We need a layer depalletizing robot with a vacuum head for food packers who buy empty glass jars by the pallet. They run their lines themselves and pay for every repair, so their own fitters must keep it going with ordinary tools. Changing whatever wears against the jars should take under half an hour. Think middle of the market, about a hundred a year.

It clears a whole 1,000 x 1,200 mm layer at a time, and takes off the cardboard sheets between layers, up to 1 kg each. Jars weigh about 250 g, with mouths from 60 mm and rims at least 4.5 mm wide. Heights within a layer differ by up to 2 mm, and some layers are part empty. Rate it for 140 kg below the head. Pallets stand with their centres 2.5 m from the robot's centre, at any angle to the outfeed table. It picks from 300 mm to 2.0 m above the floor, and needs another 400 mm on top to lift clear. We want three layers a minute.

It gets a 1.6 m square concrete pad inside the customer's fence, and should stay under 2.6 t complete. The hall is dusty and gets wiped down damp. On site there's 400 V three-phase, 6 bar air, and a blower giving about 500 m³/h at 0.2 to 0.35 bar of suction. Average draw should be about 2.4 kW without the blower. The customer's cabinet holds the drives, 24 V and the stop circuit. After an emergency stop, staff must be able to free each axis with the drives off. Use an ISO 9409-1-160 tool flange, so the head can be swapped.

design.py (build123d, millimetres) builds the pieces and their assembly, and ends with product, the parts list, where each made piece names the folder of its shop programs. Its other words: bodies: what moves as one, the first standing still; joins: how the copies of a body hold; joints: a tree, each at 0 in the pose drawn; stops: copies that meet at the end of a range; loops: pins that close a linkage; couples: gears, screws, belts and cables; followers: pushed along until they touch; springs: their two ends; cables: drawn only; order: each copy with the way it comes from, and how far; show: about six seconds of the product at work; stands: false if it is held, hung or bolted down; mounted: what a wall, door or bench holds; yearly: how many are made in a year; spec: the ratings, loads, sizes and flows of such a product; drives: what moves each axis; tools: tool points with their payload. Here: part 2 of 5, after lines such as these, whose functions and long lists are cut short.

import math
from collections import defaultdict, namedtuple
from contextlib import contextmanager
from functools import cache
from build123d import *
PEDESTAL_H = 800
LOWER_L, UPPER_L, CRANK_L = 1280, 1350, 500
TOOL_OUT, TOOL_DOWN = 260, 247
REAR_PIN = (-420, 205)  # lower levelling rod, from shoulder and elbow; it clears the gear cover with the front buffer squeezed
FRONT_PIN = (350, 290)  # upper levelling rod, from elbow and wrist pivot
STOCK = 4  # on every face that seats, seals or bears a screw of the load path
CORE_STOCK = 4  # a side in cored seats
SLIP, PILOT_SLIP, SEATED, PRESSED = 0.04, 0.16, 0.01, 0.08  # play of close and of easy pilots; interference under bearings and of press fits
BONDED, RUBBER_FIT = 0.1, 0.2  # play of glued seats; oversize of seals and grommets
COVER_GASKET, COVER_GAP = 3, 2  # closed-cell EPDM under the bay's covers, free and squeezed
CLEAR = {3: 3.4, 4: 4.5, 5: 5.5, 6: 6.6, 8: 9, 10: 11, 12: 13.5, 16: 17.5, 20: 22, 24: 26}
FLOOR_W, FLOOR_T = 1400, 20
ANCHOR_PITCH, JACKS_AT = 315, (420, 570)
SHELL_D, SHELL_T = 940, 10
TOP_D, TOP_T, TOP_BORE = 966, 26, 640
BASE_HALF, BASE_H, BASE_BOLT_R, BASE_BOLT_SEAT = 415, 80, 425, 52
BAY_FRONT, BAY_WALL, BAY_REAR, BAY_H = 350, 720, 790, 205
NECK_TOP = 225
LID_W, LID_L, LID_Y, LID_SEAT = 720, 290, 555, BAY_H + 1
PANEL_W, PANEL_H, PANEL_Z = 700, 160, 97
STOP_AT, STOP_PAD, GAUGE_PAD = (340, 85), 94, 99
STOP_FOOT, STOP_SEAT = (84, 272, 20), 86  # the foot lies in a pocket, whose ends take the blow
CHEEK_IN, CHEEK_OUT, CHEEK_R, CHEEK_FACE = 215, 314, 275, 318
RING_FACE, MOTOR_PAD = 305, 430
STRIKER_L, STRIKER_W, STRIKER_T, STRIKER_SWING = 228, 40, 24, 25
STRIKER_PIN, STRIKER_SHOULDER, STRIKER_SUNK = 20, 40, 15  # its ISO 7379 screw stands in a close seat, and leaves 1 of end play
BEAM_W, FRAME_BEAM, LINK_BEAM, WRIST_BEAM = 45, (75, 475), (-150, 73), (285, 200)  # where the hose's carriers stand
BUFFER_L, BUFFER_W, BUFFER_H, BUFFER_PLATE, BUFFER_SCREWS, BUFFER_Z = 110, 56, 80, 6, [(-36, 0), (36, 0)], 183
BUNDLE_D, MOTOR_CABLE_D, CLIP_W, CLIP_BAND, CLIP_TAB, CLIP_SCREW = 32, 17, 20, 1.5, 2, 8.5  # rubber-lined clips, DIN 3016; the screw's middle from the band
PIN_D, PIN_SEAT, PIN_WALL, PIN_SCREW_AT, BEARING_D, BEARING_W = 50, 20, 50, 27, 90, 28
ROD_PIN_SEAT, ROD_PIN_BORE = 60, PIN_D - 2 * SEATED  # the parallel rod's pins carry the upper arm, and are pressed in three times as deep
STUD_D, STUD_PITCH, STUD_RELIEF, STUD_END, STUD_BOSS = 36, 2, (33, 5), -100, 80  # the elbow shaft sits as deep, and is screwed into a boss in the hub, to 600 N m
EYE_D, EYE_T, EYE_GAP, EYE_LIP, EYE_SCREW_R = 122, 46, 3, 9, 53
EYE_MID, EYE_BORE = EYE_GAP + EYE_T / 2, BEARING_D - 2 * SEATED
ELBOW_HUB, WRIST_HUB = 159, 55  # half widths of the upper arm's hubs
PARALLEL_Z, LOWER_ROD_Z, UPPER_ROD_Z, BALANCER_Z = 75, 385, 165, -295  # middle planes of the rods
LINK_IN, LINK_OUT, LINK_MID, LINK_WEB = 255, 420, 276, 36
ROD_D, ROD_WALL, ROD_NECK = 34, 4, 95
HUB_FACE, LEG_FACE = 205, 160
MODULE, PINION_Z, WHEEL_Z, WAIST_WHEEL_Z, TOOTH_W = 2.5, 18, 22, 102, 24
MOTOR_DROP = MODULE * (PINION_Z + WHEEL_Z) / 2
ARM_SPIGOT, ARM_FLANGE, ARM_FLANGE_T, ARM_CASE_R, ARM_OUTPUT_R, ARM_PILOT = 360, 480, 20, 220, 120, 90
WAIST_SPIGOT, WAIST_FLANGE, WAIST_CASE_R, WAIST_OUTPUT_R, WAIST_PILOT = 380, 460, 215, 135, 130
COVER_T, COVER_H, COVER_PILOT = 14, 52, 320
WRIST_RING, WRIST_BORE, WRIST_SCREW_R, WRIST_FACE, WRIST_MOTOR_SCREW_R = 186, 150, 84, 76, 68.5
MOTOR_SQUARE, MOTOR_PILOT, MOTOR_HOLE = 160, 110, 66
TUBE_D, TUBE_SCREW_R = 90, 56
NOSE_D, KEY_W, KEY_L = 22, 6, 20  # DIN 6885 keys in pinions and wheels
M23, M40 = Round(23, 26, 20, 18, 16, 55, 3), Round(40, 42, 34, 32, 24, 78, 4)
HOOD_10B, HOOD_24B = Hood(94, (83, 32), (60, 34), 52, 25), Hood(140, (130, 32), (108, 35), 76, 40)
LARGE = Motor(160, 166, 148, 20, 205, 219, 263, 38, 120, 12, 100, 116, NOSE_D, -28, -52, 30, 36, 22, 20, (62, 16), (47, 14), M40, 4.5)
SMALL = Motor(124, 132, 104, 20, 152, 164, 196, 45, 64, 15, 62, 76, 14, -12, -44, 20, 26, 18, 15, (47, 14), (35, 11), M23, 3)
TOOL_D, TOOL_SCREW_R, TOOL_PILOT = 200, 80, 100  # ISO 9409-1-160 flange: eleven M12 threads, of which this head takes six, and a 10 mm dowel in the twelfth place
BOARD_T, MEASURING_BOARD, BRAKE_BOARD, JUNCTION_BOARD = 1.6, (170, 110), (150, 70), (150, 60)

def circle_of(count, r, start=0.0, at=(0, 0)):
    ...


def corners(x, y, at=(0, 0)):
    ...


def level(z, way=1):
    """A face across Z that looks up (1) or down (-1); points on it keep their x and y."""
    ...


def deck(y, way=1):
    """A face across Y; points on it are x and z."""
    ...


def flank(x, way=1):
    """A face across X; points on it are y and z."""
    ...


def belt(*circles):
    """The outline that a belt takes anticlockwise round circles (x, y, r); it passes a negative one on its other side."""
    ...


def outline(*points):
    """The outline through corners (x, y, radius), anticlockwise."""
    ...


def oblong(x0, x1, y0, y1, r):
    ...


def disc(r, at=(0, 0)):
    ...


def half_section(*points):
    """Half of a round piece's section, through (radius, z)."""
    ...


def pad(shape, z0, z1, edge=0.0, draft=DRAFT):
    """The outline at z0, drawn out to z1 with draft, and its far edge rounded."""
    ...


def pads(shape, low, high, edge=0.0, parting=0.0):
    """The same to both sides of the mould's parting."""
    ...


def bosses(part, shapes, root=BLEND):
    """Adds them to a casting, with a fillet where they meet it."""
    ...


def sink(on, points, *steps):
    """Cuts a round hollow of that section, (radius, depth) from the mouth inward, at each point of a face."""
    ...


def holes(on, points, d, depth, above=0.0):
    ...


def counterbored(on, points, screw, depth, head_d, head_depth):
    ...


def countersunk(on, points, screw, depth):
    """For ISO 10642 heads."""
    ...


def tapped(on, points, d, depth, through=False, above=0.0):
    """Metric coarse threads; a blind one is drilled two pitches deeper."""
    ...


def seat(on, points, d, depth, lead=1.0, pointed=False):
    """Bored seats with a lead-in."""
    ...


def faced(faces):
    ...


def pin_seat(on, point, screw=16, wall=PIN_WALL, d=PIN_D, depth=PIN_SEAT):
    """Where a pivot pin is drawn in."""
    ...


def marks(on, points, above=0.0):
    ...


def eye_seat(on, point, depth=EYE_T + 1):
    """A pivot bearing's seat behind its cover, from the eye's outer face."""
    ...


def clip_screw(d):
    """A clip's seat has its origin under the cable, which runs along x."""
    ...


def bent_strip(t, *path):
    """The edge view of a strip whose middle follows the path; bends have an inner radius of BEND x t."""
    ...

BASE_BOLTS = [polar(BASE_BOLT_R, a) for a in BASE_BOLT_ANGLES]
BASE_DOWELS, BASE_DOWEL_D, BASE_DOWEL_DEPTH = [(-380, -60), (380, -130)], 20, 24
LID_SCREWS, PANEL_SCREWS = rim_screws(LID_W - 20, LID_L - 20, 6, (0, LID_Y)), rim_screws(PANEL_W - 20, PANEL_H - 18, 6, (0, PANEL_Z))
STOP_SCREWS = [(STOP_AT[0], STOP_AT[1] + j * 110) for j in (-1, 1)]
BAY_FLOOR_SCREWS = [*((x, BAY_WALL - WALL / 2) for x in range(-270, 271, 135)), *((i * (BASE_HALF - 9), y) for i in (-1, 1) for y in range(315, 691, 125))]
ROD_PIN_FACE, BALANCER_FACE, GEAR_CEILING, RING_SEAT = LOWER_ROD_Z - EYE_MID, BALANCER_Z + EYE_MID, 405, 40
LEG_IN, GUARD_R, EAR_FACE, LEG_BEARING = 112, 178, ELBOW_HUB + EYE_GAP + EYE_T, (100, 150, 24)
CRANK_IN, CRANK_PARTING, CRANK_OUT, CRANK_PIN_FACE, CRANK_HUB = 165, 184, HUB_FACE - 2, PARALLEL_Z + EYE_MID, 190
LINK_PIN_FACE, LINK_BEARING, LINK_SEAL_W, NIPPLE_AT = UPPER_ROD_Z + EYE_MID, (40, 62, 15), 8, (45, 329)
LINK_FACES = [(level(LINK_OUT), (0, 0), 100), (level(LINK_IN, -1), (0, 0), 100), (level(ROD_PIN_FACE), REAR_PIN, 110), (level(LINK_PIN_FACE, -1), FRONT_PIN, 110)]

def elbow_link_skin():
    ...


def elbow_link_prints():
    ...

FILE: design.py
def make_elbow_link():
    with BuildPart() as p:
        add(elbow_link_skin())
        add(elbow_link_prints(), mode=Mode.SUBTRACT)
        faced(LINK_FACES)
        r, length = LINK_BEARING[1] / 2, LINK_OUT - LINK_IN
        sink(level(LINK_OUT), [(0, 0)], (r + 1, 0), (r, 1), (r, length - 1), (r + 1, length))
        pin_seat(level(ROD_PIN_FACE), REAR_PIN)
        pin_seat(level(LINK_PIN_FACE, -1), FRONT_PIN)
        holes(level(LINK_MID + LINK_WEB / 2), [LINK_BEAM], CLEAR[12], LINK_WEB)
        tapped(deck(NIPPLE_AT[0]), [(0, NIPPLE_AT[1])], 6, NIPPLE_AT[0] - r + 1, through=True)
    return p.part


WRIST_EAR, WRIST_PIN_FACE, WRIST_SEAT, WRIST_TOP, NICHE, HORN_OUT = WRIST_HUB + EYE_GAP + EYE_T, UPPER_ROD_Z - EYE_MID, WRIST_FACE - TOOL_DOWN, 87, 82, 112
MAST_SCREWS = [(228, 38), (268, 38)]
WRIST_FACES = [(level(WRIST_EAR), (0, 0), 132), (level(-WRIST_EAR, -1), (0, 0), 132), (level(WRIST_PIN_FACE), FRONT_PIN, 104), (deck(WRIST_SEAT, -1), (TOOL_OUT - 10, 0), 240, 220)]


@cache
def wrist_housing_skin():
    with BuildPart() as p:
        body = belt((0, 0, 62), (178, WRIST_SEAT + 6, 24), (282, WRIST_SEAT + 2, 20), (285, WRIST_TOP - 8, 20), (200, WRIST_TOP - 8, 20), (105, 110, -72))
        add(pads(body, 4 - WRIST_EAR, WRIST_EAR - 4, 12))
        add(pads(disc(67), -WRIST_EAR - STOCK, WRIST_EAR + STOCK, 2))
        add(pad(belt((*FRONT_PIN, 54), (172, 40, 30), (205, -110, 30), (262, -110, 30)), 50, HORN_OUT, 10))
        bosses(p, pad(disc(48, FRONT_PIN), 90, WRIST_PIN_FACE + STOCK, 4))
        add(deck(WRIST_SEAT - 12)(TOOL_OUT, 0) * Solid.make_cylinder(WRIST_RING / 2 + 1, 52))
    return p.part


@cache
def wrist_housing_prints():
    fork = outline((-120, -230, 10), (110, -230, 10), (152, -110, 40), (152, 38, 40), (222, 135, 10), (-120, 135, 10))
    return [*pads(fork, -WRIST_HUB - EYE_GAP, WRIST_HUB + EYE_GAP, 8), *pads(oblong(TOOL_OUT - 82, 430, WRIST_SEAT + 32, WRIST_TOP - 22, 32), -NICHE, NICHE, 30),
            *pads(oblong(100, 450, WRIST_TOP - 2, 390, 8), -115, NICHE + 2), *pads(oblong(294, 440, -60, 200, 8), -NICHE + 4, NICHE + 1),
            *(pad(disc(BEARING_D / 2 - CORE_STOCK), side * 50, side * (WRIST_EAR + 35)) for side in (1, -1)),
            deck(WRIST_SEAT - STOCK, -1)(TOOL_OUT - 10, 0) * Solid.revolve(half_section((0, 0), (150, 0), (150, 35), (0, 45)), 360, Axis.Z)]


@cache
def wrist_housing_room():
    return [deck(WRIST_SEAT - 10)(TOOL_OUT, 0) * Solid.make_cylinder(WRIST_BORE / 2 - CORE_STOCK, 70), Solid.make_box(110, 10, 76, Plane((195, WRIST_TOP - 2, 0)))]


def make_wrist_housing():
    with BuildPart() as p:
        add(wrist_housing_skin())
        add(wrist_housing_prints() + wrist_housing_room(), mode=Mode.SUBTRACT)
        faced(WRIST_FACES)
        for side in (1, -1):
            eye_seat(level(side * WRIST_EAR, side), (0, 0))
        pin_seat(level(WRIST_PIN_FACE), FRONT_PIN, wall=56)
        seat(deck(WRIST_SEAT, -1), [(TOOL_OUT, 0)], WRIST_BORE, 66)
        tapped(deck(WRIST_SEAT, -1), circle_of(8, WRIST_SCREW_R, 22.5, (TOOL_OUT, 0)), 8, 17)
        tapped(deck(WRIST_TOP - 2), MAST_SCREWS, 8, 14)
        holes(level(HORN_OUT), [WRIST_BEAM], CLEAR[12], 30)
        marks(flank(TOOL_OUT + WRIST_RING / 2), [(WRIST_SEAT + 16, 0)], 3)
    return p.part


COVER_MOTOR_SCREWS, OIL_PLUGS = corners(MOTOR_HOLE, MOTOR_HOLE, (0, -MOTOR_DROP)), [(0, 118), (118, 40), (0, -143)]  # filler, level, drain
ARM_CASE_SCREWS, COVER_SCREWS, HEAD_ROOM = circle_of(16, ARM_CASE_R, 11.25), circle_of(8, ARM_CASE_R), 20


@cache
def gear_cover_skin():
    with BuildPart() as p:
        revolve(Plane.XZ * outline((0, -STOCK, 0), (ARM_FLANGE / 2, -STOCK, 0), (ARM_FLANGE / 2 - 0.6, COVER_T, 3), (192, COVER_T, 6), (186, 30, 5), (174, 32, 4), (170, COVER_H + STOCK, 6), (0, COVER_H + STOCK, 0)), Axis.Z)
    return p.part


@cache
def gear_cover_room():
    return [pad(disc(COVER_PILOT / 2 - CORE_STOCK), -STOCK, COVER_H - 16, 8, 4).cut(*(pad(disc(16, s), COVER_H, COVER_H - 24, 3, 4) for s in COVER_MOTOR_SCREWS)).solid()]


def make_gear_cover():
    with BuildPart() as p:
        add(gear_cover_skin())
        add(gear_cover_room(), mode=Mode.SUBTRACT)
        split(bisect_by=Plane.XY)
        split(bisect_by=Plane.XY.offset(COVER_H), keep=Keep.BOTTOM)
        seat(level(0, -1), [(0, 0)], COVER_PILOT, 6)
        seat(level(COVER_H), [(0, -MOTOR_DROP)], MOTOR_PILOT, 17)
        holes(level(COVER_T), ARM_CASE_SCREWS, HEAD_ROOM, COVER_T)  # the reducer's screws bear on its own steel flange
        holes(level(COVER_T), COVER_SCREWS, CLEAR[8], COVER_T)
        tapped(level(COVER_H), COVER_MOTOR_SCREWS, 10, 17)
        tapped(level(COVER_H), OIL_PLUGS, 16, 17, through=True)
    return p.part


# ================================================================ Standard parts and small bought units

CAP_HEAD = {3: 5.5, 4: 7, 5: 8.5, 6: 10, 8: 13, 10: 16, 12: 18, 16: 24}
HEXAGON = {4: (7, 3.2), 5: (8, 4.7), 6: (10, 5.2), 10: (16, 8.4), 12: (18, 10.8), 16: (24, 14.8), 20: (30, 18), 24: (36, 21.5)}  # across flats, nut's height
BOLT_HEAD, WASHER = {20: 12.5, 24: 15}, {8: (8.4, 16, 1.6), 12: (13, 24, 2.5), 20: (21, 37, 3), 24: (25, 44, 4)}
WIDE_WASHER = {8: (9, 28, 3), 10: (11, 34, 3), 12: (13.5, 44, 4)}  # ISO 7094
GLAND_DOME, HOOD_W = 7, 43
BULKHEAD_OUT, BULKHEAD_IN, SILENCER_IN, TERMINAL_T = 30, 32, 16, 0.8
CHECK_VALVE_AT, CHECK_VALVE_END, ELBOW_OUT, ELBOW_LEG = BULKHEAD_OUT - 8, 62, 76, 44  # along the wrist's upper bulkhead


def stepped(start, *steps, bore=0):
    """Half section of a shaft from z = start through steps (diameter, up to z)."""
    points = [(bore / 2, start)]
    for d, end in steps:
        points += [(d / 2, start), (d / 2, end)]
        start = end
    return half_section(*points, (bore / 2, start))


def lead_ins(part, size, *levels):
    """Chamfers the circles round the axis that lie at these levels."""
    circles = [e for e in part.edges().filter_by(GeomType.CIRCLE) if e.is_closed and math.hypot(e.arc_center.X, e.arc_center.Y) < 1e-6]
    chamfer([e for e in circles if any(abs(e.arc_center.Z - z) < 1e-6 for z in levels)], size)


def prism(shape, z0, z1, mode=Mode.ADD):
    extrude(Pos(0, 0, z0) * shape, z1 - z0, dir=(0, 0, 1), mode=mode)


def hexagon(flats):
    return Face(Wire.make_polygon(circle_of(6, flats / math.sqrt(3))))


def make_ring(bore, outside, z0, z1):
    with BuildPart() as p:
        revolve(stepped(z0, (outside, z1), bore=bore), Axis.Z)
    return p.part


def make_race(bore, outside, width, inner, rollers=False):
    """One ring of a rolling bearing; the row of rollers goes with the inner ring, and runs in the outer one's track."""
    split_at, row = bore + 0.32 * (outside - bore), bore + 0.75 * (outside - bore)
    with BuildPart() as p:
        if inner:
            revolve(stepped(0, *([(split_at, width / 4), (row, 3 * width / 4)] if rollers else []), (split_at, width), bore=bore), Axis.Z)
        else:
            revolve(stepped(0, (outside, width), bore=split_at + 0.55), Axis.Z)
            if rollers:
                revolve(stepped(width / 4 - 0.02, (row + 0.06, 3 * width / 4 + 0.02)), Axis.Z, mode=Mode.SUBTRACT)
    return p.part


def make_cap_screw(d, length):
    with BuildPart() as p:
        revolve(stepped(-length, (d, 0), (CAP_HEAD[d], d)), Axis.Z)
        prism(hexagon(0.8 * d), 0.45 * d, d, Mode.SUBTRACT)
    return p.part


def make_flat_screw(d, length):
    with BuildPart() as p:
        revolve(half_section((0, -length), (d / 2, -length), (d / 2, -0.62 * d), (1.12 * d, 0), (0, 0)), Axis.Z)
        prism(hexagon(0.63 * d), -0.4 * d, 0, Mode.SUBTRACT)
    return p.part


def make_pan_screw(d, length):
    with BuildPart() as p:
        revolve(half_section((0, -length), (d / 2, -length), (d / 2, 0), (0.875 * d, 0), (0.8 * d, 0.25 * d), (0.4 * d, 0.55 * d), (0, 0.55 * d)), Axis.Z)
    return p.part


def make_bolt(d, length):
    with BuildPart() as p:
        prism(disc(d / 2), -length, 0)
        prism(hexagon(HEXAGON[d][0]), 0, BOLT_HEAD[d])
    return p.part


def make_nut(d, height=None):
    with BuildPart() as p:
        prism(hexagon(HEXAGON[d][0]) - disc(d / 2), 0, height or HEXAGON[d][1])
    return p.part


def make_o_ring(bore, cord):
    with BuildPart() as p:
        Torus((bore + cord) / 2, cord / 2)
    return p.part


def keyway(width, length, z, r0, r1):
    """A key's shape on the +x side of a shaft, about level z, between two radii."""
    return Solid.extrude(Plane.YZ.offset(r0) * belt((0, z - (length - width) / 2, width / 2), (0, z + (length - width) / 2, width / 2)), (r1 - r0, 0, 0))


def key_root(shaft):
    """Width of the DIN 6885 key, and the radius of its bed."""
    width = KEY_W if shaft > 17 else KEY_W - 1
    return width, shaft / 2 - width / 2 - 0.5


def make_key(width):
    with BuildPart() as p:
        add(keyway(width, KEY_L, 0, 0, width))
    return p.part


def hub_keyway(shaft, z0, z1):
    width, bed = key_root(shaft)
    prism(oblong(0, bed + width + 0.3, -width / 2, width / 2, 0), z0, z1, Mode.SUBTRACT)


def square(pitch, at=(0, 0)):
    return corners(pitch / 2, pitch / 2, at)


def make_socket(s):
    with BuildPart() as p:
        prism(oblong(-s.flange / 2, s.flange / 2, -s.flange / 2, s.flange / 2, 3), 0, 3)
        revolve(stepped(-6, (s.hole - 0.4, 3), (s.hole + 2, 8), (s.thread, s.height)), Axis.Z)
        holes(level(3), square(s.screws), s.screw + 0.2, 3)
    return p.part


def make_plug(s):
    with BuildPart() as p:
        revolve(stepped(8, (s.thread + 4, s.height + 10), (s.thread, s.end - 11), (s.hole + 2, s.end)), Axis.Z)
        holes(level(8, -1), [(0, 0)], s.thread, s.height - 8)
    return p.part


def hood_screws(h, at=(0, 0)):
    return corners(h.screws[0] / 2, h.screws[1] / 2, at)


def hood_window(h):
    return oblong(-h.window[0] / 2, h.window[0] / 2, -h.window[1] / 2, h.window[1] / 2, 3)


def make_hood(h):
    with BuildPart() as p:
        prism(oblong(-h.length / 2, h.length / 2, -HOOD_W / 2, HOOD_W / 2, 4), 0, 5)
        add(pad(oblong(11 - h.length / 2, h.length / 2 - 11, -HOOD_W / 2, HOOD_W / 2, 6), 1, h.height, 5, 1))
        prism(disc(h.gland / 2 + 4), h.height - 16, h.height)
        prism(disc(h.length) - oblong(12.5 - h.length / 2, h.length / 2 - 12.5, 1.5 - HOOD_W / 2, HOOD_W / 2 - 1.5, 5), 28, 29, Mode.SUBTRACT)  # the seam between housing and hood
        add(Solid.make_cylinder(6, HOOD_W + 4, Plane((0, -HOOD_W / 2 - 2, 14), z_dir=(0, 1, 0))))  # the latch's studs
        prism(hood_window(h), 0, h.height - 10, Mode.SUBTRACT)
        holes(level(h.height), [(0, 0)], h.gland, 11)
        holes(level(5), hood_screws(h), CLEAR[4], 5)
    return p.part


def make_gland(d):
    r = d / 2
    with BuildPart() as p:
        revolve(half_section((r - 4.5, -8), (r, -8), (r, d), (r + 1.5, d), (r - 1.5, d + GLAND_DOME), (r - 4.5, d + GLAND_DOME)), Axis.Z)
        for z0, z1 in ((0, 5), (r, d)):
            prism(hexagon(d + 4) - disc(r - 2), z0, z1)
    return p.part


def make_bulkhead():
    with BuildPart() as p:
        revolve(stepped(-BULKHEAD_IN, (14, -16), (16, BULKHEAD_OUT), bore=9), Axis.Z)
        prism(hexagon(19) - disc(6), 0, 9)
        holes(level(BULKHEAD_OUT), [(0, 0)], 12, 9)
    return p.part


def make_air_hose_clip():
    with BuildPart() as p:
        prism(disc(8.5) - disc(7), -BULKHEAD_IN + 1, -BULKHEAD_IN + 10)
        add(Solid.make_cylinder(3.5, 16, Plane((11, -8, 5.5 - BULKHEAD_IN), z_dir=(0, 1, 0))))
    return p.part


def make_check_valve():
    with BuildPart() as p:
        prism(disc(6) - disc(4), CHECK_VALVE_AT, BULKHEAD_OUT)
        prism(hexagon(19) - disc(4), BULKHEAD_OUT, CHECK_VALVE_END)
        holes(level(CHECK_VALVE_END), [(0, 0)], 12, 9)
    return p.part


def make_air_elbow():
    with BuildPart() as p:
        revolve(stepped(CHECK_VALVE_END - 8, (12, CHECK_VALVE_END), (14, ELBOW_OUT)), Axis.Z)
        add(Solid.make_cylinder(8.5, ELBOW_LEG + 9, Plane((0, -9, ELBOW_OUT), z_dir=(0, 1, 0))))
        holes(deck(ELBOW_LEG), [(0, ELBOW_OUT)], 10, ELBOW_LEG + 5)
        holes(level(CHECK_VALVE_END - 8, -1), [(0, 0)], 8, ELBOW_OUT - CHECK_VALVE_END + 8)
    return p.part


def make_button():
    """Its shroud stands higher than the button, against knocks."""
    with BuildPart() as p:
        revolve(stepped(-16, (8, -11), (10, 0), (18, 9)), Axis.Z)
        revolve(stepped(2, (15, 9), bore=8), Axis.Z, mode=Mode.SUBTRACT)
        holes(level(9), [(0, 0)], 15, 4)
    return p.part


def make_key_switch():
    with BuildPart() as p:
        revolve(stepped(-28, (13, -14), (16, 0), (19, 4)), Axis.Z)
        prism(oblong(-1, 1, -4, 4, 0.5), -6, 4, Mode.SUBTRACT)
    return p.part


def make_headed(d, length, head_d, head_h, shoulder_d=0, shoulder=0.0):
    """Oil plugs and shoulder screws."""
    with BuildPart() as p:
        revolve(stepped(-length, (d, 0), *([(shoulder_d - 0.03, shoulder)] if shoulder else []), (head_d, shoulder + head_h)), Axis.Z)
        lead_ins(p.part, head_h / 6, shoulder + head_h)
        prism(hexagon(0.6 * d), shoulder + head_h - 3, shoulder + head_h, Mode.SUBTRACT)
    return p.part


def make_buffer():
    """Bonded to a steel plate, on which its screws bear."""
    with BuildPart() as p:
        add(pad(oblong(-BUFFER_L / 2, BUFFER_L / 2, -BUFFER_W / 2, BUFFER_W / 2, 5), 0, BUFFER_H, 3, 0))
        counterbored(level(BUFFER_H), BUFFER_SCREWS, 8, BUFFER_H, 16, BUFFER_H - BUFFER_PLATE)
    return p.part


def make_clip(d):
    r, (_, screw) = d / 2 + CLIP_BAND, clip_screw(d)
    with BuildPart() as p:
        add(flank(-CLIP_W / 2)(0, r) * Solid.make_cylinder(r, CLIP_W))
        prism(oblong(-CLIP_W / 2, CLIP_W / 2, 1, screw + 8, 0), 0, CLIP_TAB)
        holes(flank(CLIP_W / 2), [(0, r)], d, CLIP_W)
        holes(level(CLIP_TAB), [(0, screw)], CLEAR[8], CLIP_TAB)
    return p.part


def make_silencer():
    with BuildPart() as p:
        revolve(stepped(-SILENCER_IN, (14, -8), (16, 6), (20, 38)), Axis.Z)
        prism(hexagon(22), 0, 6)
        holes(level(-SILENCER_IN, -1), [(0, 0)], 10, SILENCER_IN + 32)
    return p.part


def make_grease_nipple():
    with BuildPart() as p:
        revolve(stepped(-5.5, (6, 0), (4.5, 7), (6.5, 10), bore=2), Axis.Z)
        prism(hexagon(7) - disc(1), 0, 3)
    return p.part


def make_wave_spring(outside):
    """Drawn 0.3 into the bearing that it presses."""
    r, t, rise = outside / 2, 0.5, WAVE_ROOM + 0.3
    edge = lambda lift: [(r * k / 4, lift + (rise - t) * (1 + math.cos(math.pi * k / 4)) / 2) for k in range(-4, 5)]
    band = Face(Wire([*(Edge.make_spline([Vector(*q) for q in edge(lift)], [Vector(1, 0)] * 2) for lift in (0, t)), *(Edge.make_line(edge(0)[k], edge(t)[k]) for k in (0, -1))]))
    with BuildPart() as p:
        extrude(Plane.XZ * band, r, both=True)
        prism(disc(r - 0.5) - disc(r - 4.5), -1, rise + 1, Mode.INTERSECT)
    return p.part


def make_ring_terminal(d):
    with BuildPart() as p:
        prism(belt((0, 0, d), (2 * d, 0, 0.4 * d)) - disc(d / 2 + 0.2), 0, TERMINAL_T)
        add(Solid.make_cylinder(d / 2, 2 * d, Plane((1.6 * d, 0, d / 2 + 0.3), z_dir=(1, 0, 0))))
    return p.part


def make_board(length, width, more_holes=()):
    with BuildPart() as p:
        prism(oblong(-length / 2, length / 2, -width / 2, width / 2, 0), 0, BOARD_T)
        holes(level(BOARD_T), [*board_screws(length, width), *more_holes], 3.2, BOARD_T)
    return p.part


def board_screws(length, width, at=(0, 0)):
    return corners(length / 2 - 5, width / 2 - 5, at)


# ================================================================ Pivots and rods, drawn along the pin from the face that it stands on

RACE_AT, RACE_END, EYE_OUT, COLLAR_D = EYE_GAP + EYE_LIP, EYE_GAP + EYE_LIP + BEARING_W, EYE_GAP + EYE_T, 62
PIN_HEAD, PULLER_L, LIP_D, PIVOT_COVER_T = RACE_END + 6, 14, 80, 6
PIVOT_SCREWS = circle_of(4, EYE_SCREW_R, 45)
LINK_AT, LINK_SPAN, LINK_SHOULDER, FLATS, FLATS_AT, COLLAR_FILLET = LINK_IN + LINK_SEAL_W - ELBOW_HUB, 132, 45, 41, (64, 84), 4
STUD_AT = -ROD_PIN_SEAT - STUD_RELIEF[1]
SLEEVE_L, GREASE_WAY, PIVOT_SEAL_W = LINK_SPAN - 2 * LINK_BEARING[2], 4, 8
ROD_SOCKET, PARALLEL_BOX, TONGUE, VENT_D, VENT_AT = 15, (80, 40, 4, 8), 18, 4, 40
CAN_D, CAN_WALL, CAN_FROM, CAN_TO, PISTON_ROD, PISTON_AT, PISTON_T = 170, 5, 80, 728, 40, 705, 14
BALANCER_STROKE = 410  # 815 to 1,225 between its pins: the front buffer is met at 1,189 and fully squeezed at 1,217


def make_pivot_pin(depth=PIN_SEAT, play=SLIP):
    with BuildPart() as p:
        revolve(stepped(-depth, *([(PIN_D - play, RACE_AT)] if play else []), (PIN_D, RACE_END), (COLLAR_D, PIN_HEAD)), Axis.Z)
        counterbored(level(PIN_HEAD), [(0, 0)], 16, PIN_HEAD + depth, 34, PIN_HEAD - PIN_SCREW_AT)
        holes(level(PIN_HEAD), [(0, 0)], STUD_D, PULLER_L)  # the puller's thread, the same as the elbow shaft's
        lead_ins(p.part, 1, -depth, PIN_HEAD)
    return p.part


def make_pivot_spacer():
    with BuildPart() as p:
        revolve(stepped(0, (COLLAR_D, RACE_AT), bore=PIN_D + 0.1), Axis.Z)
        lead_ins(p.part, 0.5, 0, RACE_AT)
    return p.part


def make_pivot_cover(opening=0):
    top = EYE_OUT + PIVOT_COVER_T
    with BuildPart() as p:
        revolve(stepped(RACE_END, (BEARING_D - 2 * SLIP, EYE_OUT), (EYE_D - 2, top), bore=opening), Axis.Z)
        holes(level(RACE_END, -1), [(0, 0)], LIP_D, EYE_LIP + 1)
        lead_ins(p.part, 0.8, RACE_END, top)
        holes(level(top), PIVOT_SCREWS, CLEAR[5], PIVOT_COVER_T)
    return p.part


def make_elbow_shaft():
    end = LINK_AT + LINK_SPAN - 0.5
    circle_at = lambda z, d: [c for c in p.edges().filter_by(GeomType.CIRCLE) if math.dist((c.arc_center.Z, c.radius), (z, d / 2)) < 1e-6]
    with BuildPart() as p:
        revolve(stepped(STUD_END, (STUD_D, STUD_AT), (STUD_RELIEF[0], -ROD_PIN_SEAT), (PIN_D - SLIP, RACE_AT), (PIN_D, RACE_END), (COLLAR_D, PIN_HEAD), (LINK_SHOULDER, LINK_AT), (LINK_BEARING[0], end)), Axis.Z)
        lead_ins(p.part, 1.5, STUD_END, end)
        chamfer(circle_at(-ROD_PIN_SEAT, PIN_D - SLIP), 1)
        fillet(circle_at(PIN_HEAD, LINK_SHOULDER), COLLAR_FILLET)
        chamfer(circle_at(LINK_AT, LINK_SHOULDER), 0.8)  # for the seal's lip
        for side in (1, -1):
            prism(Pos(side * (FLATS / 2 + 5)) * oblong(-5, 5, -20, 20, 0), *FLATS_AT, Mode.SUBTRACT)
        tapped(level(end), [(0, 0)], 12, 24)
    return p.part


def make_link_sleeve():
    """Between the bearings' outer rings; a groove and a hole lead the nipple's grease inside."""
    d, middle = LINK_BEARING[1] + PRESSED, SLEEVE_L / 2
    with BuildPart() as p:
        revolve(stepped(0, (d, middle - GREASE_WAY), (LINK_BEARING[1] - 3, middle + GREASE_WAY), (d, SLEEVE_L), bore=54), Axis.Z)
        lead_ins(p.part, 0.8, 0, SLEEVE_L)
        holes(deck(d / 2), [(0, middle)], GREASE_WAY, 6)
    return p.part


def make_cone_spacer():
    """Between the bearings' inner rings: faced at assembly to the length that preloads them, so that the end screw is tightened home."""
    with BuildPart() as p:
        revolve(stepped(0, (46, SLEEVE_L), bore=LINK_BEARING[0] + 0.2), Axis.Z)
        lead_ins(p.part, 0.3, 0, SLEEVE_L)
    return p.part


def make_crank_journal():
    start, end = LEG_FACE - LEG_BEARING[2], HUB_FACE - 7
    with BuildPart() as p:
        revolve(stepped(start, (LEG_BEARING[0] + 2 * SEATED, LEG_FACE), (112, CRANK_IN - 2), (ARM_PILOT + PRESSED, end), bore=60), Axis.Z)
        lead_ins(p.part, 1, start, end)
    return p.part


def rod_eye(neck):
    """The bearing eye that all rod ends share; its neck points along x."""
    prism(belt((0, 0, EYE_D / 2), (ROD_NECK - 4, 4 - neck / 2, 4), (ROD_NECK - 4, neck / 2 - 4, 4)), EYE_GAP, EYE_OUT)
    eye_seat(level(EYE_OUT), (0, 0), EYE_T - EYE_LIP)
    holes(level(EYE_OUT), [(0, 0)], LIP_D, EYE_T)


def make_level_rod_eye():
    with BuildPart() as p:
        rod_eye(ROD_D + 20)
        seat(flank(ROD_NECK), [(0, EYE_MID)], ROD_D + 0.5, ROD_SOCKET, pointed=True)
    return p.part


def make_parallel_rod_eye():
    wide, thick, wall, r = PARALLEL_BOX
    with BuildPart() as p:
        rod_eye(wide + 16)
        side = [(ROD_NECK + TONGUE, wide / 2 - r - 10.5, 3), (ROD_NECK, wide / 2 - r - 10.5, 10), (ROD_NECK, wide / 2 - r, 0), (ROD_NECK - 1, wide / 2 - r, 0)]
        prism(outline(*((x, -y, k) for x, y, k in reversed(side)), *side), EYE_MID - thick / 2 + wall + 0.3, EYE_MID + thick / 2 - wall - 0.3)
    return p.part


def make_level_rod(centres):
    length = centres - 2 * (ROD_NECK - ROD_SOCKET)
    with BuildPart() as p:
        revolve(stepped(0, (ROD_D, length), bore=ROD_D - 2 * ROD_WALL), Axis.Z)
        holes(deck(-ROD_D / 2, -1), [(0, VENT_AT)], VENT_D, ROD_WALL + 1)
    return p.part

def make_parallel_rod():
    wide, thick, wall, r = PARALLEL_BOX
    with BuildPart() as p:
        prism(oblong(-wide / 2, wide / 2, -thick / 2, thick / 2, r) - oblong(wall - wide / 2, wide / 2 - wall, wall - thick / 2, thick / 2 - wall, r - wall), 0, LOWER_L - 2 * ROD_NECK)
        holes(deck(-thick / 2, -1), [(0, VENT_AT)], VENT_D, wall)
    return p.part


ALONG_ROD = Plane((0, 0, EYE_MID), x_dir=(0, 1, 0), z_dir=(1, 0, 0)).location


def make_balancer_can():
    with BuildPart() as p:
        add(ALONG_ROD * Solid.revolve(Plane.XZ * outline((0, CAN_FROM, 0), (CAN_D / 2, CAN_FROM, 14), (CAN_D / 2, CAN_TO, 8), (35, CAN_TO, 0), (35, CAN_TO + 12, 3), (0, CAN_TO + 12, 0)), 360, Axis.Z))
        add(ALONG_ROD * Solid.revolve(stepped(CAN_FROM + 15, (CAN_D - 2 * CAN_WALL, CAN_TO - 15), (PISTON_ROD + 0.1, CAN_TO + 12)), 360, Axis.Z), mode=Mode.SUBTRACT)
        rod_eye(90)
    return p.part


def make_balancer_rod():
    with BuildPart() as p:
        add(ALONG_ROD * Solid.revolve(stepped(70, (PISTON_ROD, PISTON_AT), (CAN_D - 2 * CAN_WALL - 0.1, PISTON_AT + PISTON_T)), 360, Axis.Z))
        prism(belt((0, 0, EYE_D / 2), (72, -22, 4), (72, 22, 4)), EYE_GAP, EYE_OUT)
        eye_seat(level(EYE_OUT), (0, 0), EYE_T - EYE_LIP)
        holes(level(EYE_OUT), [(0, 0)], LIP_D, EYE_T)
    return p.part


# ================================================================ Gears, reducers and motors

BACKLASH, ROOT_RUN, WHEEL_AT, WHEEL_SCREW_R = 0.12, 0.35, MOTOR_PAD + LARGE.nose_end - NECK_TOP, 80
ARM_CASE_AT, ARM_COVER_AT, ARM_CARRIER, ARM_CARRIER_H, ARM_SCREW_SEAT = CHEEK_FACE - HUB_FACE, CHEEK_FACE - HUB_FACE + ARM_FLANGE_T, 300, 115, 97
WAIST_CASE_AT, WAIST_FLANGE_T, WAIST_CARRIER, WAIST_CARRIER_H = RING_FACE - NECK_TOP, 25, 330, 110
WAIST_CASE_TOP, WAIST_INPUT = WAIST_CASE_AT + RING_SEAT - 2, 135
DISC_T, DISC_HUB, WRIST_CARRIER, WRIST_CASE_AT, WRIST_MOTOR_AT, DISC_SCREW_SEAT = 20, 28, 124, 50, 98, 16
WRIST_CARRIER_TOP, WRIST_INPUT_AT, WRIST_DRAIN_AT = WRIST_MOTOR_AT - 12, WRIST_MOTOR_AT + SMALL.nose_end - 4, DISC_HUB + 4
WAIST_DRAIN, WRIST_FILLER = flank(1 - WAIST_SPIGOT / 2, -1), deck(WRIST_RING / 2 - 1)
WAIST_DRAIN_AT, WRIST_FILLER_AT = (0, 24), (0, (WRIST_CASE_AT + WRIST_FACE) / 2)
ARM_OUTPUT_SCREWS, WRIST_MOTOR_SCREWS = circle_of(12, ARM_OUTPUT_R, 15), circle_of(4, WRIST_MOTOR_SCREW_R)
WAIST_OUTPUT_SCREWS, WAIST_CASE_SCREWS, WHEEL_SCREWS = circle_of(12, WAIST_OUTPUT_R, 15), circle_of(16, WAIST_CASE_R, 11.25), circle_of(6, WHEEL_SCREW_R)
WRIST_SCREWS, DISC_SCREWS = circle_of(8, WRIST_SCREW_R, 22.5), circle_of(8, 39, 22.5)
TOOL_SCREWS, TOOL_THREADS, TOOL_DOWEL, TOOL_DOWEL_D = circle_of(6, TOOL_SCREW_R, 30), circle_of(12, TOOL_SCREW_R)[1:], (TOOL_SCREW_R, 0), 10
ARM_SEAL, WAIST_SEAL, MOTOR_SEAL = (336, 4), (390, 4), (105, 3)  # O-rings: bore, cord
TUBE_FLANGE, TUBE_END, TUBE_BORE, TUBE_SEAL = (130, 6), 215, TUBE_D - 12, (110, 12)
LANES, HARNESS = circle_of(7, 26, 10), (13, 17, 12, 17, 12, 17, 13)  # places in the tube, and what runs there
TIE_GRIP, TIE_END, LEAD_HOLE, LEAD_PITCH, WAVE_ROOM, RESOLVER_PILOT, FLUTES = 10, 6, 7, 14, 2, (40, 2), (20, 3, 1.5)
TIE_PORT = 6  # the tie rods' holes in the housings, as extruded
CAP_WALL, CAP_TOP, CAP_CORNER, CAP_EDGE, SOCKET_WALL = 3, 5, 6.5, 3, 8
CAP_SCREW_SEAT, SPIGOT_H, RESOLVER_EARS, RESOLVER_SEAT, MOTOR_EARTH = 22, 4, [(-32, 0), (32, 0)], 12, (36, -36)


def involute_teeth(teeth):
    """Outline of a 20 degree spur gear with a tooth on +x."""
    pitch, pressure = MODULE * teeth / 2, math.radians(20)
    base, tip, root = pitch * math.cos(pressure), pitch + MODULE, pitch - 1.25 * MODULE
    involute = lambda a: math.tan(a) - a
    half = lambda r: math.degrees((math.pi * MODULE / 2 - BACKLASH) / (2 * pitch) + involute(pressure) - involute(math.acos(min(1, base / r))))
    start, gap = max(base, root + 0.35 * MODULE), 180 / teeth
    foot = min(gap - 0.1, half(start) + math.degrees(ROOT_RUN * MODULE / root))
    flank_arcs = [[(root, foot), (root + 0.3 * (start - root), half(start) + 0.27 * (foot - half(start))), (start, half(start))], [(r, half(r)) for r in (start, (start + tip) / 2, tip)]]
    tooth = [*([(r, -a) for r, a in arc] for arc in flank_arcs), [(tip, -half(tip)), (tip, 0), (tip, half(tip))], *(arc[::-1] for arc in flank_arcs[::-1]), [(root, foot), (root, gap), (root, 2 * gap - foot)]]
    return Face(Wire([Edge.make_three_point_arc(*(polar(r, a + 2 * gap * k) for r, a in arc)) for k in range(teeth) for arc in tooth]))


def make_keyed_gear(teeth):
    with BuildPart() as p:
        prism(involute_teeth(teeth), 0, TOOTH_W)
        holes(level(TOOTH_W), [(0, 0)], NOSE_D, TOOTH_W)
        lead_ins(p.part, 0.5, 0, TOOTH_W)
        hub_keyway(NOSE_D, 0, TOOTH_W)
    return p.part


def make_waist_wheel():
    with BuildPart() as p:
        prism(involute_teeth(WAIST_WHEEL_Z), 0, TOOTH_W)
        holes(level(TOOTH_W), [(0, 0)], WAIST_PILOT, TOOTH_W)
        lead_ins(p.part, 1, 0, TOOTH_W)
        countersunk(level(TOOTH_W), WHEEL_SCREWS, 8, TOOTH_W)
    return p.part


def face_groove(z, bore, cord):
    revolve(stepped(z - 0.8 * cord, (bore + 2.6 * cord, z), bore=bore), Axis.Z, mode=Mode.SUBTRACT)


def make_arm_reducer_case():
    with BuildPart() as p:
        revolve(stepped(10, (ARM_SPIGOT - SLIP, ARM_CASE_AT), (ARM_FLANGE, ARM_COVER_AT), (COVER_PILOT - PILOT_SLIP, ARM_COVER_AT + 5), bore=ARM_CARRIER + 0.1), Axis.Z)
        lead_ins(p.part, 1, 10, ARM_COVER_AT + 5)
        face_groove(ARM_COVER_AT, *ARM_SEAL)
        holes(level(ARM_COVER_AT), ARM_CASE_SCREWS, CLEAR[12], ARM_FLANGE_T)
        tapped(level(ARM_COVER_AT), COVER_SCREWS, 8, ARM_FLANGE_T, through=True)
    return p.part


def make_arm_reducer_output():
    with BuildPart() as p:
        revolve(stepped(-5, (ARM_PILOT - SLIP, 0), (ARM_CARRIER, ARM_CARRIER_H)), Axis.Z)
        lead_ins(p.part, 1, -5)
        holes(level(ARM_CARRIER_H), [(0, 0)], 40.1, ARM_CARRIER_H - 20)
        counterbored(level(ARM_CARRIER_H), ARM_OUTPUT_SCREWS, 16, ARM_CARRIER_H, 26, ARM_CARRIER_H - ARM_SCREW_SEAT)
    return p.part


def make_arm_reducer_input():
    end = ARM_COVER_AT + TOOTH_W - 0.5
    with BuildPart() as p:
        revolve(stepped(20.1, (40, ARM_COVER_AT), (NOSE_D, end)), Axis.Z)
        add(keyway(KEY_W, KEY_L, ARM_COVER_AT + TOOTH_W / 2, key_root(NOSE_D)[1], NOSE_D), mode=Mode.SUBTRACT)
        tapped(level(end), [(0, 0)], 8, 19)
    return p.part


def make_waist_reducer_case():
    with BuildPart() as p:
        revolve(stepped(8, (WAIST_SPIGOT, WAIST_CASE_AT - WAIST_FLANGE_T), (WAIST_FLANGE, WAIST_CASE_AT), (WAIST_SPIGOT - SLIP, WAIST_CASE_TOP), bore=WAIST_CARRIER + 0.1), Axis.Z)
        lead_ins(p.part, 1, 8)
        revolve(stepped(WAIST_CARRIER_H + 0.1, (WAIST_CARRIER + 10, WAIST_CASE_TOP), bore=WAIST_INPUT - 9.9), Axis.Z)
        chamfer(p.edges().filter_by(GeomType.CIRCLE).group_by(Axis.Z)[-1].sort_by(SortBy.RADIUS)[-1], 1)
        face_groove(WAIST_CASE_AT, *WAIST_SEAL)
        holes(level(WAIST_CASE_AT), WAIST_CASE_SCREWS, CLEAR[12], WAIST_FLANGE_T)
        sink(WAIST_DRAIN, [WAIST_DRAIN_AT], (12, -2), (12, 0), (8, 0), (8, 26))
    return p.part


def make_waist_reducer_output():
    with BuildPart() as p:
        revolve(stepped(-5, (WAIST_PILOT - SLIP, 0), (WAIST_CARRIER, WAIST_CARRIER_H), bore=TUBE_D + 1), Axis.Z)
        lead_ins(p.part, 1, -5)
        holes(level(WAIST_CARRIER_H), [(0, 0)], WAIST_INPUT + 0.1, WAIST_CARRIER_H - 40)
        holes(level(-5, -1), [(0, 0)], *TUBE_SEAL)
        tapped(level(0, -1), WAIST_OUTPUT_SCREWS, 16, 30)
    return p.part


def make_waist_reducer_input():
    with BuildPart() as p:
        revolve(stepped(40.1, (WAIST_INPUT, WAIST_CARRIER_H), (WAIST_INPUT - 10, WAIST_CASE_TOP + 0.1), (WAIST_INPUT, WHEEL_AT - 15), (190, WHEEL_AT), (WAIST_PILOT - SLIP, WHEEL_AT + 10), bore=TUBE_D + 4), Axis.Z)
        tapped(level(WHEEL_AT), WHEEL_SCREWS, 8, 15, through=True)
    return p.part


def make_cable_tube():
    with BuildPart() as p:
        revolve(stepped(-TUBE_END, (TUBE_D - 0.1, 0), TUBE_FLANGE, bore=TUBE_BORE), Axis.Z)
        lead_ins(p.part, 1.5, -TUBE_END, TUBE_FLANGE[1])
        holes(level(TUBE_FLANGE[1]), circle_of(4, TUBE_SCREW_R, 45), CLEAR[6], TUBE_FLANGE[1])
    return p.part


def make_harness_grommet():
    """Grips the harness in the tube's mouth, so that it twists below; its slits are left out"""
    with BuildPart() as p:
        revolve(stepped(-25, (TUBE_BORE + 3 * RUBBER_FIT, 0), (TUBE_BORE + 10, 3)), Axis.Z)
        for lane, d in zip(LANES, HARNESS):
            holes(level(3), [lane], d, 28)
    return p.part


def make_wrist_reducer_case():
    with BuildPart() as p:
        revolve(stepped(DISC_HUB + 2, (WRIST_BORE, WRIST_CASE_AT), (WRIST_RING, WRIST_FACE), (WRIST_BORE - SLIP, WRIST_MOTOR_AT), bore=MOTOR_PILOT), Axis.Z)
        lead_ins(p.part, 1, WRIST_MOTOR_AT)
        holes(level(DISC_HUB, -1), [(0, 0)], WRIST_CARRIER + 0.1, WRIST_CARRIER_TOP + 0.1 - DISC_HUB)
        holes(level(WRIST_FACE), WRIST_SCREWS, CLEAR[8], WRIST_FACE - WRIST_CASE_AT)
        tapped(level(WRIST_MOTOR_AT), circle_of(4, WRIST_MOTOR_SCREW_R, 45), 5, 14)
        sink(WRIST_FILLER, [WRIST_FILLER_AT], (8, -2), (8, 0), (5, 0), (5, 32))
    return p.part


def make_wrist_reducer_output():
    with BuildPart() as p:
        revolve(stepped(DISC_HUB, (WRIST_CARRIER, WRIST_CARRIER_TOP), bore=10), Axis.Z)
        holes(level(DISC_HUB, -1), [(0, 0)], 50, WRIST_DRAIN_AT - DISC_HUB)
        holes(level(WRIST_CARRIER_TOP), [(0, 0)], 26.1, WRIST_CARRIER_TOP - WRIST_INPUT_AT + 0.1)
        tapped(level(DISC_HUB, -1), DISC_SCREWS, 10, 21)
    return p.part


def make_wrist_reducer_input():
    high = WRIST_MOTOR_AT + SMALL.nose_at - 6
    with BuildPart() as p:
        revolve(stepped(WRIST_INPUT_AT, (26, high), bore=SMALL.nose), Axis.Z)
        hub_keyway(SMALL.nose, WRIST_INPUT_AT, high)
    return p.part


def make_tool_disc():
    with BuildPart() as p:
        revolve(stepped(0, (TOOL_D, DISC_T), (WRIST_CARRIER, DISC_HUB), (50 - SLIP, DISC_HUB + 3), bore=25), Axis.Z)
        holes(level(0, -1), [(0, 0)], TOOL_PILOT, DISC_SCREW_SEAT)
        lead_ins(p.part, 1, 0, DISC_HUB + 3)
        holes(level(DISC_HUB), DISC_SCREWS, CLEAR[10], DISC_HUB)
        tapped(level(0, -1), TOOL_THREADS, 12, DISC_T, through=True)
        holes(level(0, -1), [TOOL_DOWEL], TOOL_DOWEL_D, DISC_T)
        marks(flank(TOOL_D / 2), [(0, DISC_T / 2)])
    return p.part


def octagon_corner(m, inset=0.0):
    x = m.flats / 2 - inset
    return x, round((m.corner / 2 - inset) * math.sqrt(2) - x, 1)


def octagon_corners(m, inset=0.0):
    x, y = octagon_corner(m, inset)
    return [(x, y), (y, x), (-y, x), (-x, y), (-x, -y), (-y, -x), (y, -x), (x, -y)]


def octagon(m):
    return outline(*((x, y, 8) for x, y in octagon_corners(m)))


def motor_screws(m, hand):
    """Tie rods stand in every second corner (1), the cap's screws in the others (-1)."""
    x, y = octagon_corner(m, 8.5)
    return [(x, hand * y), (-hand * y, x), (-x, -hand * y), (hand * y, -x)]


def stack_of(m):
    return m.stack_at, m.stack_at + m.stack


def brake_screws(m):
    return circle_of(3, m.brake / 2 - 7, 90)


def lead_holes(m):
    """One for each phase and one for the brake, in the ring between brake and housing."""
    return [polar((m.brake + m.stator - 4) / 4, LEAD_PITCH * (k - 1.5) - 90) for k in range(4)]


def make_lead_bush():
    with BuildPart() as p:
        revolve(stepped(LARGE.rear - SPIGOT_H - LARGE.shield, (LEAD_HOLE + RUBBER_FIT, 0), (LEAD_HOLE + 2, 1.5), bore=LEAD_HOLE - 2), Axis.Z)
    return p.part


def seal_of(m):
    """The lip seal's outside, and its level."""
    return m.front_bearing[0] - 10, m.front - m.front_bearing[1] - 14


def tie_length(m):
    return m.shield - m.front + TIE_GRIP + TIE_END


def socket_level(m):
    return m.shield + m.socket.flange / 2 + 1


def bearing_end(m, part):
    """What both front flanges share: the pilot with its O-ring's groove, the spigot for the housing, seats for wave spring, bearing and seal, and the tie rods' threads."""
    top, nose = m.front + SPIGOT_H, -10
    revolve(stepped(nose, (MOTOR_PILOT - PILOT_SLIP, -7), (MOTOR_SEAL[0] + 0.2, -3), (MOTOR_PILOT - PILOT_SLIP, 0)), Axis.Z)
    prism(disc((m.stator - SLIP) / 2), m.front, top)
    holes(level(top), [(0, 0)], m.front_bearing[0], SPIGOT_H + m.front_bearing[1] + WAVE_ROOM)
    holes(level(top), [(0, 0)], seal_of(m)[0], top - nose)
    lead_ins(part.part, 0.8, nose, top)
    tapped(level(m.front), motor_screws(m, 1), 5, 14)


def make_motor_flange():
    m, half = LARGE, MOTOR_SQUARE / 2
    with BuildPart() as p:
        prism(oblong(-half, half, -half, half, 14), 0, m.front)
        bearing_end(m, p)
        holes(level(m.front), corners(MOTOR_HOLE, MOTOR_HOLE), CLEAR[10], m.front)
    return p.part


def make_wrist_motor_flange():
    m = SMALL
    with BuildPart() as p:
        prism(disc(WRIST_BORE / 2 - 0.5), 0, m.front)
        bearing_end(m, p)
        holes(level(m.front), WRIST_MOTOR_SCREWS, CLEAR[5], m.front)
    return p.part


def housing_section(m):
    """The extrusion has two fine flutes along each corner face."""
    r, (apart, width, depth) = m.corner / 2, FLUTES
    return octagon(m).cut(*(Rot(0, 0, a) * oblong(r - depth, r + 1, y - width / 2, y + width / 2, 0) for a in (45, 135, 225, 315) for y in (-apart / 2, apart / 2))).face()


def make_motor_housing(m):
    with BuildPart() as p:
        prism(octagon(m), m.front, m.rear)
        revolve(stepped(m.front, (m.stator, stack_of(m)[1]), (m.stator - 4, m.rear)), Axis.Z, mode=Mode.SUBTRACT)
        lead_ins(p.part, 0.8, m.front, m.rear)
        holes(level(m.rear), motor_screws(m, 1), TIE_PORT, m.rear)
        prism(housing_section(m), m.front, m.rear, Mode.INTERSECT)
    return p.part


def make_motor_shield(m):
    inside, (bearing, width) = m.rear - SPIGOT_H, m.rear_bearing
    with BuildPart() as p:
        prism(octagon(m), m.rear, m.shield)
        prism(disc((m.stator - 4 - SLIP) / 2), inside, m.rear)
        revolve(stepped(inside, (bearing, inside + width), (bearing - 7, m.shield)), Axis.Z, mode=Mode.SUBTRACT)
        lead_ins(p.part, 0.5, inside)
        holes(level(m.shield), motor_screws(m, 1) + brake_screws(m), CLEAR[5], m.shield - inside)
        holes(level(m.shield), [(0, 0)], *RESOLVER_PILOT)
        holes(level(m.shield), lead_holes(m), LEAD_HOLE, m.shield - inside)
        tapped(level(m.shield), motor_screws(m, -1) + RESOLVER_EARS, 4, m.shield - inside, through=True)
        tapped(level(m.shield), [MOTOR_EARTH], 4, 7)
    return p.part


def cap_pocket(m):
    """It leaves a boss round each of the cap's screws, and a thick wall behind the socket."""
    inside, half = CAP_WALL - m.flats / 2, m.socket.flange / 2
    room = Face(Wire.make_polygon(octagon_corners(m, CAP_WALL))).cut(*(disc(7, at) for at in motor_screws(m, -1)), oblong(-half, half, inside - 5, SOCKET_WALL - m.flats / 2, 0)).faces().sort_by(SortBy.AREA)[-1]
    return Face(room.outer_wire().offset_2d(-CAP_CORNER).offset_2d(CAP_CORNER))


def make_motor_cap(m):
    """Its rim and the socket's seat stay bare, and bond the socket's shell and the cable's screen to the motor all round."""
    wall, s = deck(-m.flats / 2, -1), m.socket
    with BuildPart() as p:
        add(pad(octagon(m), m.shield, m.end, CAP_EDGE, 0))
        prism(cap_pocket(m), m.shield, m.end - CAP_TOP, Mode.SUBTRACT)
        counterbored(level(m.end), motor_screws(m, -1), 4, m.end - m.shield, 8, m.end - m.shield - CAP_SCREW_SEAT)
        holes(wall, [(0, socket_level(m))], s.hole, SOCKET_WALL + 1)
        tapped(wall, square(s.screws, (0, socket_level(m))), s.screw, SOCKET_WALL + 1, through=True)
    return p.part


def shaft_keys(m):
    """Seat diameter and level of the keys under the pinion and under the brake's hub."""
    return (m.nose, m.nose_end + TOOTH_W / 2), (m.brake_seat, stack_of(m)[1] + m.winding + KEY_L / 2)


def make_motor_shaft(m):
    (start, end), rear, tip = stack_of(m), m.rear - SPIGOT_H, m.nose_end + 0.5
    with BuildPart() as p:
        revolve(stepped(tip, (m.nose, m.nose_at), (m.journal + SEATED, m.front), (m.rotor_seat + 2, start), (m.rotor_seat + PRESSED / 2, end), (m.brake_seat - SLIP, rear),
                        (m.rear_journal + SEATED, m.shield + 2), (RESOLVER_SEAT - SLIP, m.shield + 21)), Axis.Z)
        lead_ins(p.part, 0.8, tip, m.shield + 21)
        for d, z in shaft_keys(m):
            add(keyway(key_root(d)[0], KEY_L, z, key_root(d)[1], d), mode=Mode.SUBTRACT)
        if m == LARGE:
            tapped(level(tip, -1), [(0, 0)], 8, 19)
    return p.part


def make_stator(m):
    """A coil on each tooth, with short end turns that are potted"""
    start, end = stack_of(m)
    with BuildPart() as p:
        revolve(stepped(start - m.winding, (m.stator - 8, start), (m.stator - BONDED, end), (m.stator - 8, end + m.winding), bore=m.bore), Axis.Z)
    return p.part


def make_brake(m, hub):
    """The friction disc on its hub, or the coil with its springs and plates round it."""
    low, high, out = stack_of(m)[1] + m.winding + 2, m.rear - SPIGOT_H, m.brake - 24
    with BuildPart() as p:
        if hub:
            revolve(stepped(stack_of(m)[1], (m.brake_seat + 10, low + 5), (out, low + 10), (m.brake_seat + 10, high - 3), (m.brake_seat + 3, high), bore=m.brake_seat), Axis.Z)
            hub_keyway(m.brake_seat, stack_of(m)[1], high)
        else:
            revolve(stepped(low, (m.brake, high), bore=m.brake_seat + 16), Axis.Z)
            revolve(stepped(low + 4.8, (out + 1, low + 10.2)), Axis.Z, mode=Mode.SUBTRACT)
            tapped(level(high), brake_screws(m), 5, 16)
    return p.part


def make_resolver_stator():
    with BuildPart() as p:
        prism(oblong(-38, 38, -6, 6, 5), 0, 3)
        revolve(stepped(0.2 - RESOLVER_PILOT[1], (RESOLVER_PILOT[0] - SLIP, 0), (52, 20)), Axis.Z)
        holes(level(20), [(0, 0)], 31, 20 + RESOLVER_PILOT[1])
        holes(level(3), RESOLVER_EARS, CLEAR[4], 3)
    return p.part


# ================================================================ Pedestal, base fittings, and what carries hoses and cables

SHELL_H = PEDESTAL_H - FLOOR_T - TOP_T
ANCHORS = [(i * ANCHOR_PITCH, j * ANCHOR_PITCH) for i in range(-2, 3) for j in range(-2, 3) if 2 in (abs(i), abs(j))]
JACKS = [p for r in JACKS_AT for p in corners(r, r)]
SPARE_HOLES = corners(485, 485) + corners(485, 255) + corners(255, 485)
LUG_W, LUG_OUT, LUG_H, LUG_T, LUG_Z = 120, 48, 50, 6, 550
STOP_FOOT_T, STOP_T, STOP_H = STOP_FOOT[2], 40, 185
SHEET_T, GASKET_W, STANDOFF_H = 3, 18, 12
PANEL_HOOD, PANEL_SOCKETS, PANEL_AIR = (-250, 0), [(-150, 25), (-150, -25)], [(-105, 25), (-105, -25)]
PANEL_KEY, PANEL_BUTTONS = (122, 42), [(160 + 40 * k, 42) for k in range(4)]
MEASURING_AT, BRAKE_AT = (10, 0), (220, -18)
MAST_X, MAST_T, MAST_W, MAST_HEEL, MAST_SPARE = 344, 6, 72, 212, 215
MAST_KNEE, MAST_LEAN, MAST_ARM, MAST_CLAMP = 250, 35, 190, 135  # it leans out, to clear the upper arm at the end of axis 3
BRACKET_Z, BRACKET_X, BRACKET_Y, BRACKET_SCREWS = -45, 452, (-14, 186), [(y, z) for y in (125, 170) for z in (20, 56)]
BRACKET_HOOD, BRACKET_AIR = (404, 130), [(404, 58), (404, 14)]
BEAM_LENGTHS, BEAM_CORE, POST_L, RING_D, RING_BORE, RING_T = {"Wrist": 263, "Link": 131, "Frame": 204}, 10, 410, 190, 135, 44


def make_floor_plate():
    with BuildPart() as p:
        prism(oblong(-FLOOR_W / 2, FLOOR_W / 2, -FLOOR_W / 2, FLOOR_W / 2, 20), 0, FLOOR_T)
        holes(level(FLOOR_T), ANCHORS + SPARE_HOLES, CLEAR[20], FLOOR_T)
        holes(level(FLOOR_T), [(0, 0)], TOP_BORE, FLOOR_T)
        tapped(level(FLOOR_T), JACKS, 20, FLOOR_T, through=True)
    return p.part


def make_pedestal_shell():
    with BuildPart() as p:
        revolve(stepped(0, (SHELL_D, SHELL_H), bore=SHELL_D - 2 * SHELL_T), Axis.Z)
    return p.part


def make_pedestal_flange():
    with BuildPart() as p:
        revolve(stepped(0, (TOP_D, TOP_T), bore=TOP_BORE), Axis.Z)
        tapped(level(TOP_T), BASE_BOLTS, 24, TOP_T, through=True)
        holes(level(TOP_T), BASE_DOWELS, BASE_DOWEL_D, TOP_T)
    return p.part


LUG_PATH = [(-LUG_W / 2, 0), (-LUG_W / 2, -LUG_OUT), (LUG_W / 2, -LUG_OUT), (LUG_W / 2, 0)]


def make_pedestal_lug():
    with BuildPart() as p:
        prism(bent_strip(LUG_T, *LUG_PATH), 0, LUG_H)
    return p.part


def make_stop_foot():
    with BuildPart() as p:
        prism(oblong(-STOP_FOOT[0] / 2, STOP_FOOT[0] / 2, -STOP_FOOT[1] / 2, STOP_FOOT[1] / 2, 8), 0, STOP_FOOT_T)
        holes(level(STOP_FOOT_T), [(x - STOP_AT[0], y - STOP_AT[1]) for x, y in STOP_SCREWS], CLEAR[16], STOP_FOOT_T)
    return p.part


def make_stop_wedge():
    """The waist's overrun stop: from either side it swings the stop pin against a jaw, just past the controller's limit."""
    with BuildPart() as p:
        prism(outline((-85, 0, 2), (85, 0, 2), (85, STOP_H, 6), (10, STOP_H, 6)), 0, STOP_T)
    return p.part


def make_stop_pin():
    """The stop's crush piece, changed after a crash: at about 55 kN it folds over the jaw, and with the brake takes the 5.5 kJ of full speed and reach in some 20 degrees of the waist."""
    with BuildPart() as p:
        prism(belt((0, 0, STRIKER_W / 2), (0, -STRIKER_L, STRIKER_W / 2)), 0, STRIKER_T)
        holes(level(STRIKER_T), [(0, 0)], STRIKER_PIN + 0.25, STRIKER_T)
    return p.part


def cover_outline(width, length, inset=0):
    return oblong(inset - width / 2, width / 2 - inset, inset - length / 2, length / 2 - inset, 8)


def make_bay_lid():
    with BuildPart() as p:
        prism(cover_outline(LID_W, LID_L), 0, SHEET_T)
        holes(level(SHEET_T), shifted(LID_SCREWS, (0, -LID_Y)), CLEAR[6], SHEET_T)
    return p.part


def cover_gasket(width, length, screws):
    with BuildPart() as p:
        prism(cover_outline(width, length) - cover_outline(width, length, GASKET_W), 0, COVER_GASKET)
        holes(level(COVER_GASKET), screws, CLEAR[6], COVER_GASKET)
    return p.part


def make_lid_gasket():
    return cover_gasket(LID_W, LID_L, shifted(LID_SCREWS, (0, -LID_Y)))


def make_panel_gasket():
    return cover_gasket(PANEL_W, PANEL_H, shifted(PANEL_SCREWS, (0, -PANEL_Z)))


def floor_outline(past_flange, inset=0):
    return oblong(1 + inset - BASE_HALF, BASE_HALF - 1 - inset, 270 + inset, BAY_WALL + 2 - inset, 4) - disc(TOP_D / 2 + past_flange + inset)


def make_bay_floor():
    """Shuts the part of the bay that overhangs the pedestal"""
    with BuildPart() as p:
        prism(floor_outline(1.5), -SHEET_T, 0)
        holes(level(0), BAY_FLOOR_SCREWS, CLEAR[5], SHEET_T)
    return p.part


def make_floor_gasket():
    """Its curved edge stands out past the floor's, and presses on the rim of the pedestal's flange."""
    with BuildPart() as p:
        prism(floor_outline(-1) - floor_outline(-1, GASKET_W), 0, COVER_GASKET)
        holes(level(COVER_GASKET), BAY_FLOOR_SCREWS, CLEAR[5], COVER_GASKET)
    return p.part


def shifted(points, at):
    return [(at[0] + x, at[1] + y) for x, y in points]


def make_connector_panel():
    face = level(SHEET_T)
    with BuildPart() as p:
        prism(cover_outline(PANEL_W, PANEL_H) - Pos(*PANEL_HOOD) * hood_window(HOOD_24B), 0, SHEET_T)
        holes(face, [(x, z - PANEL_Z) for x, z in PANEL_SCREWS], CLEAR[6], SHEET_T)
        holes(face, hood_screws(HOOD_24B, PANEL_HOOD), CLEAR[4], SHEET_T)
        holes(face, PANEL_SOCKETS, M23.hole, SHEET_T)
        tapped(face, [s for at in PANEL_SOCKETS for s in square(M23.screws, at)], 3, SHEET_T, through=True)
        holes(face, [*PANEL_AIR, PANEL_KEY], 16.5, SHEET_T)
        holes(face, PANEL_BUTTONS, 10.3, SHEET_T)
        holes(face, board_screws(*MEASURING_BOARD, MEASURING_AT) + board_screws(*BRAKE_BOARD, BRAKE_AT), 4.2, SHEET_T)
    return p.part


MAST_FOOT, MAST_Z = WRIST_TOP - 2, MAST_SCREWS[0][1]
MAST_BEND = (MAST_X + MAST_T / 2, MAST_KNEE)
MAST_PATH = [(MAST_HEEL, MAST_FOOT + MAST_T / 2), (MAST_X + MAST_T / 2, MAST_FOOT + MAST_T / 2), MAST_BEND, *shifted([polar(MAST_ARM, 90 - MAST_LEAN)], MAST_BEND)]


def mast_face(along=0, across=0):
    """The front of the mast's leaning part, from the conduit clamp's middle."""
    return Plane(Pos(*MAST_BEND, MAST_Z) * Rot(0, 0, -MAST_LEAN) * flank(MAST_T / 2)(MAST_CLAMP + along, across).location)
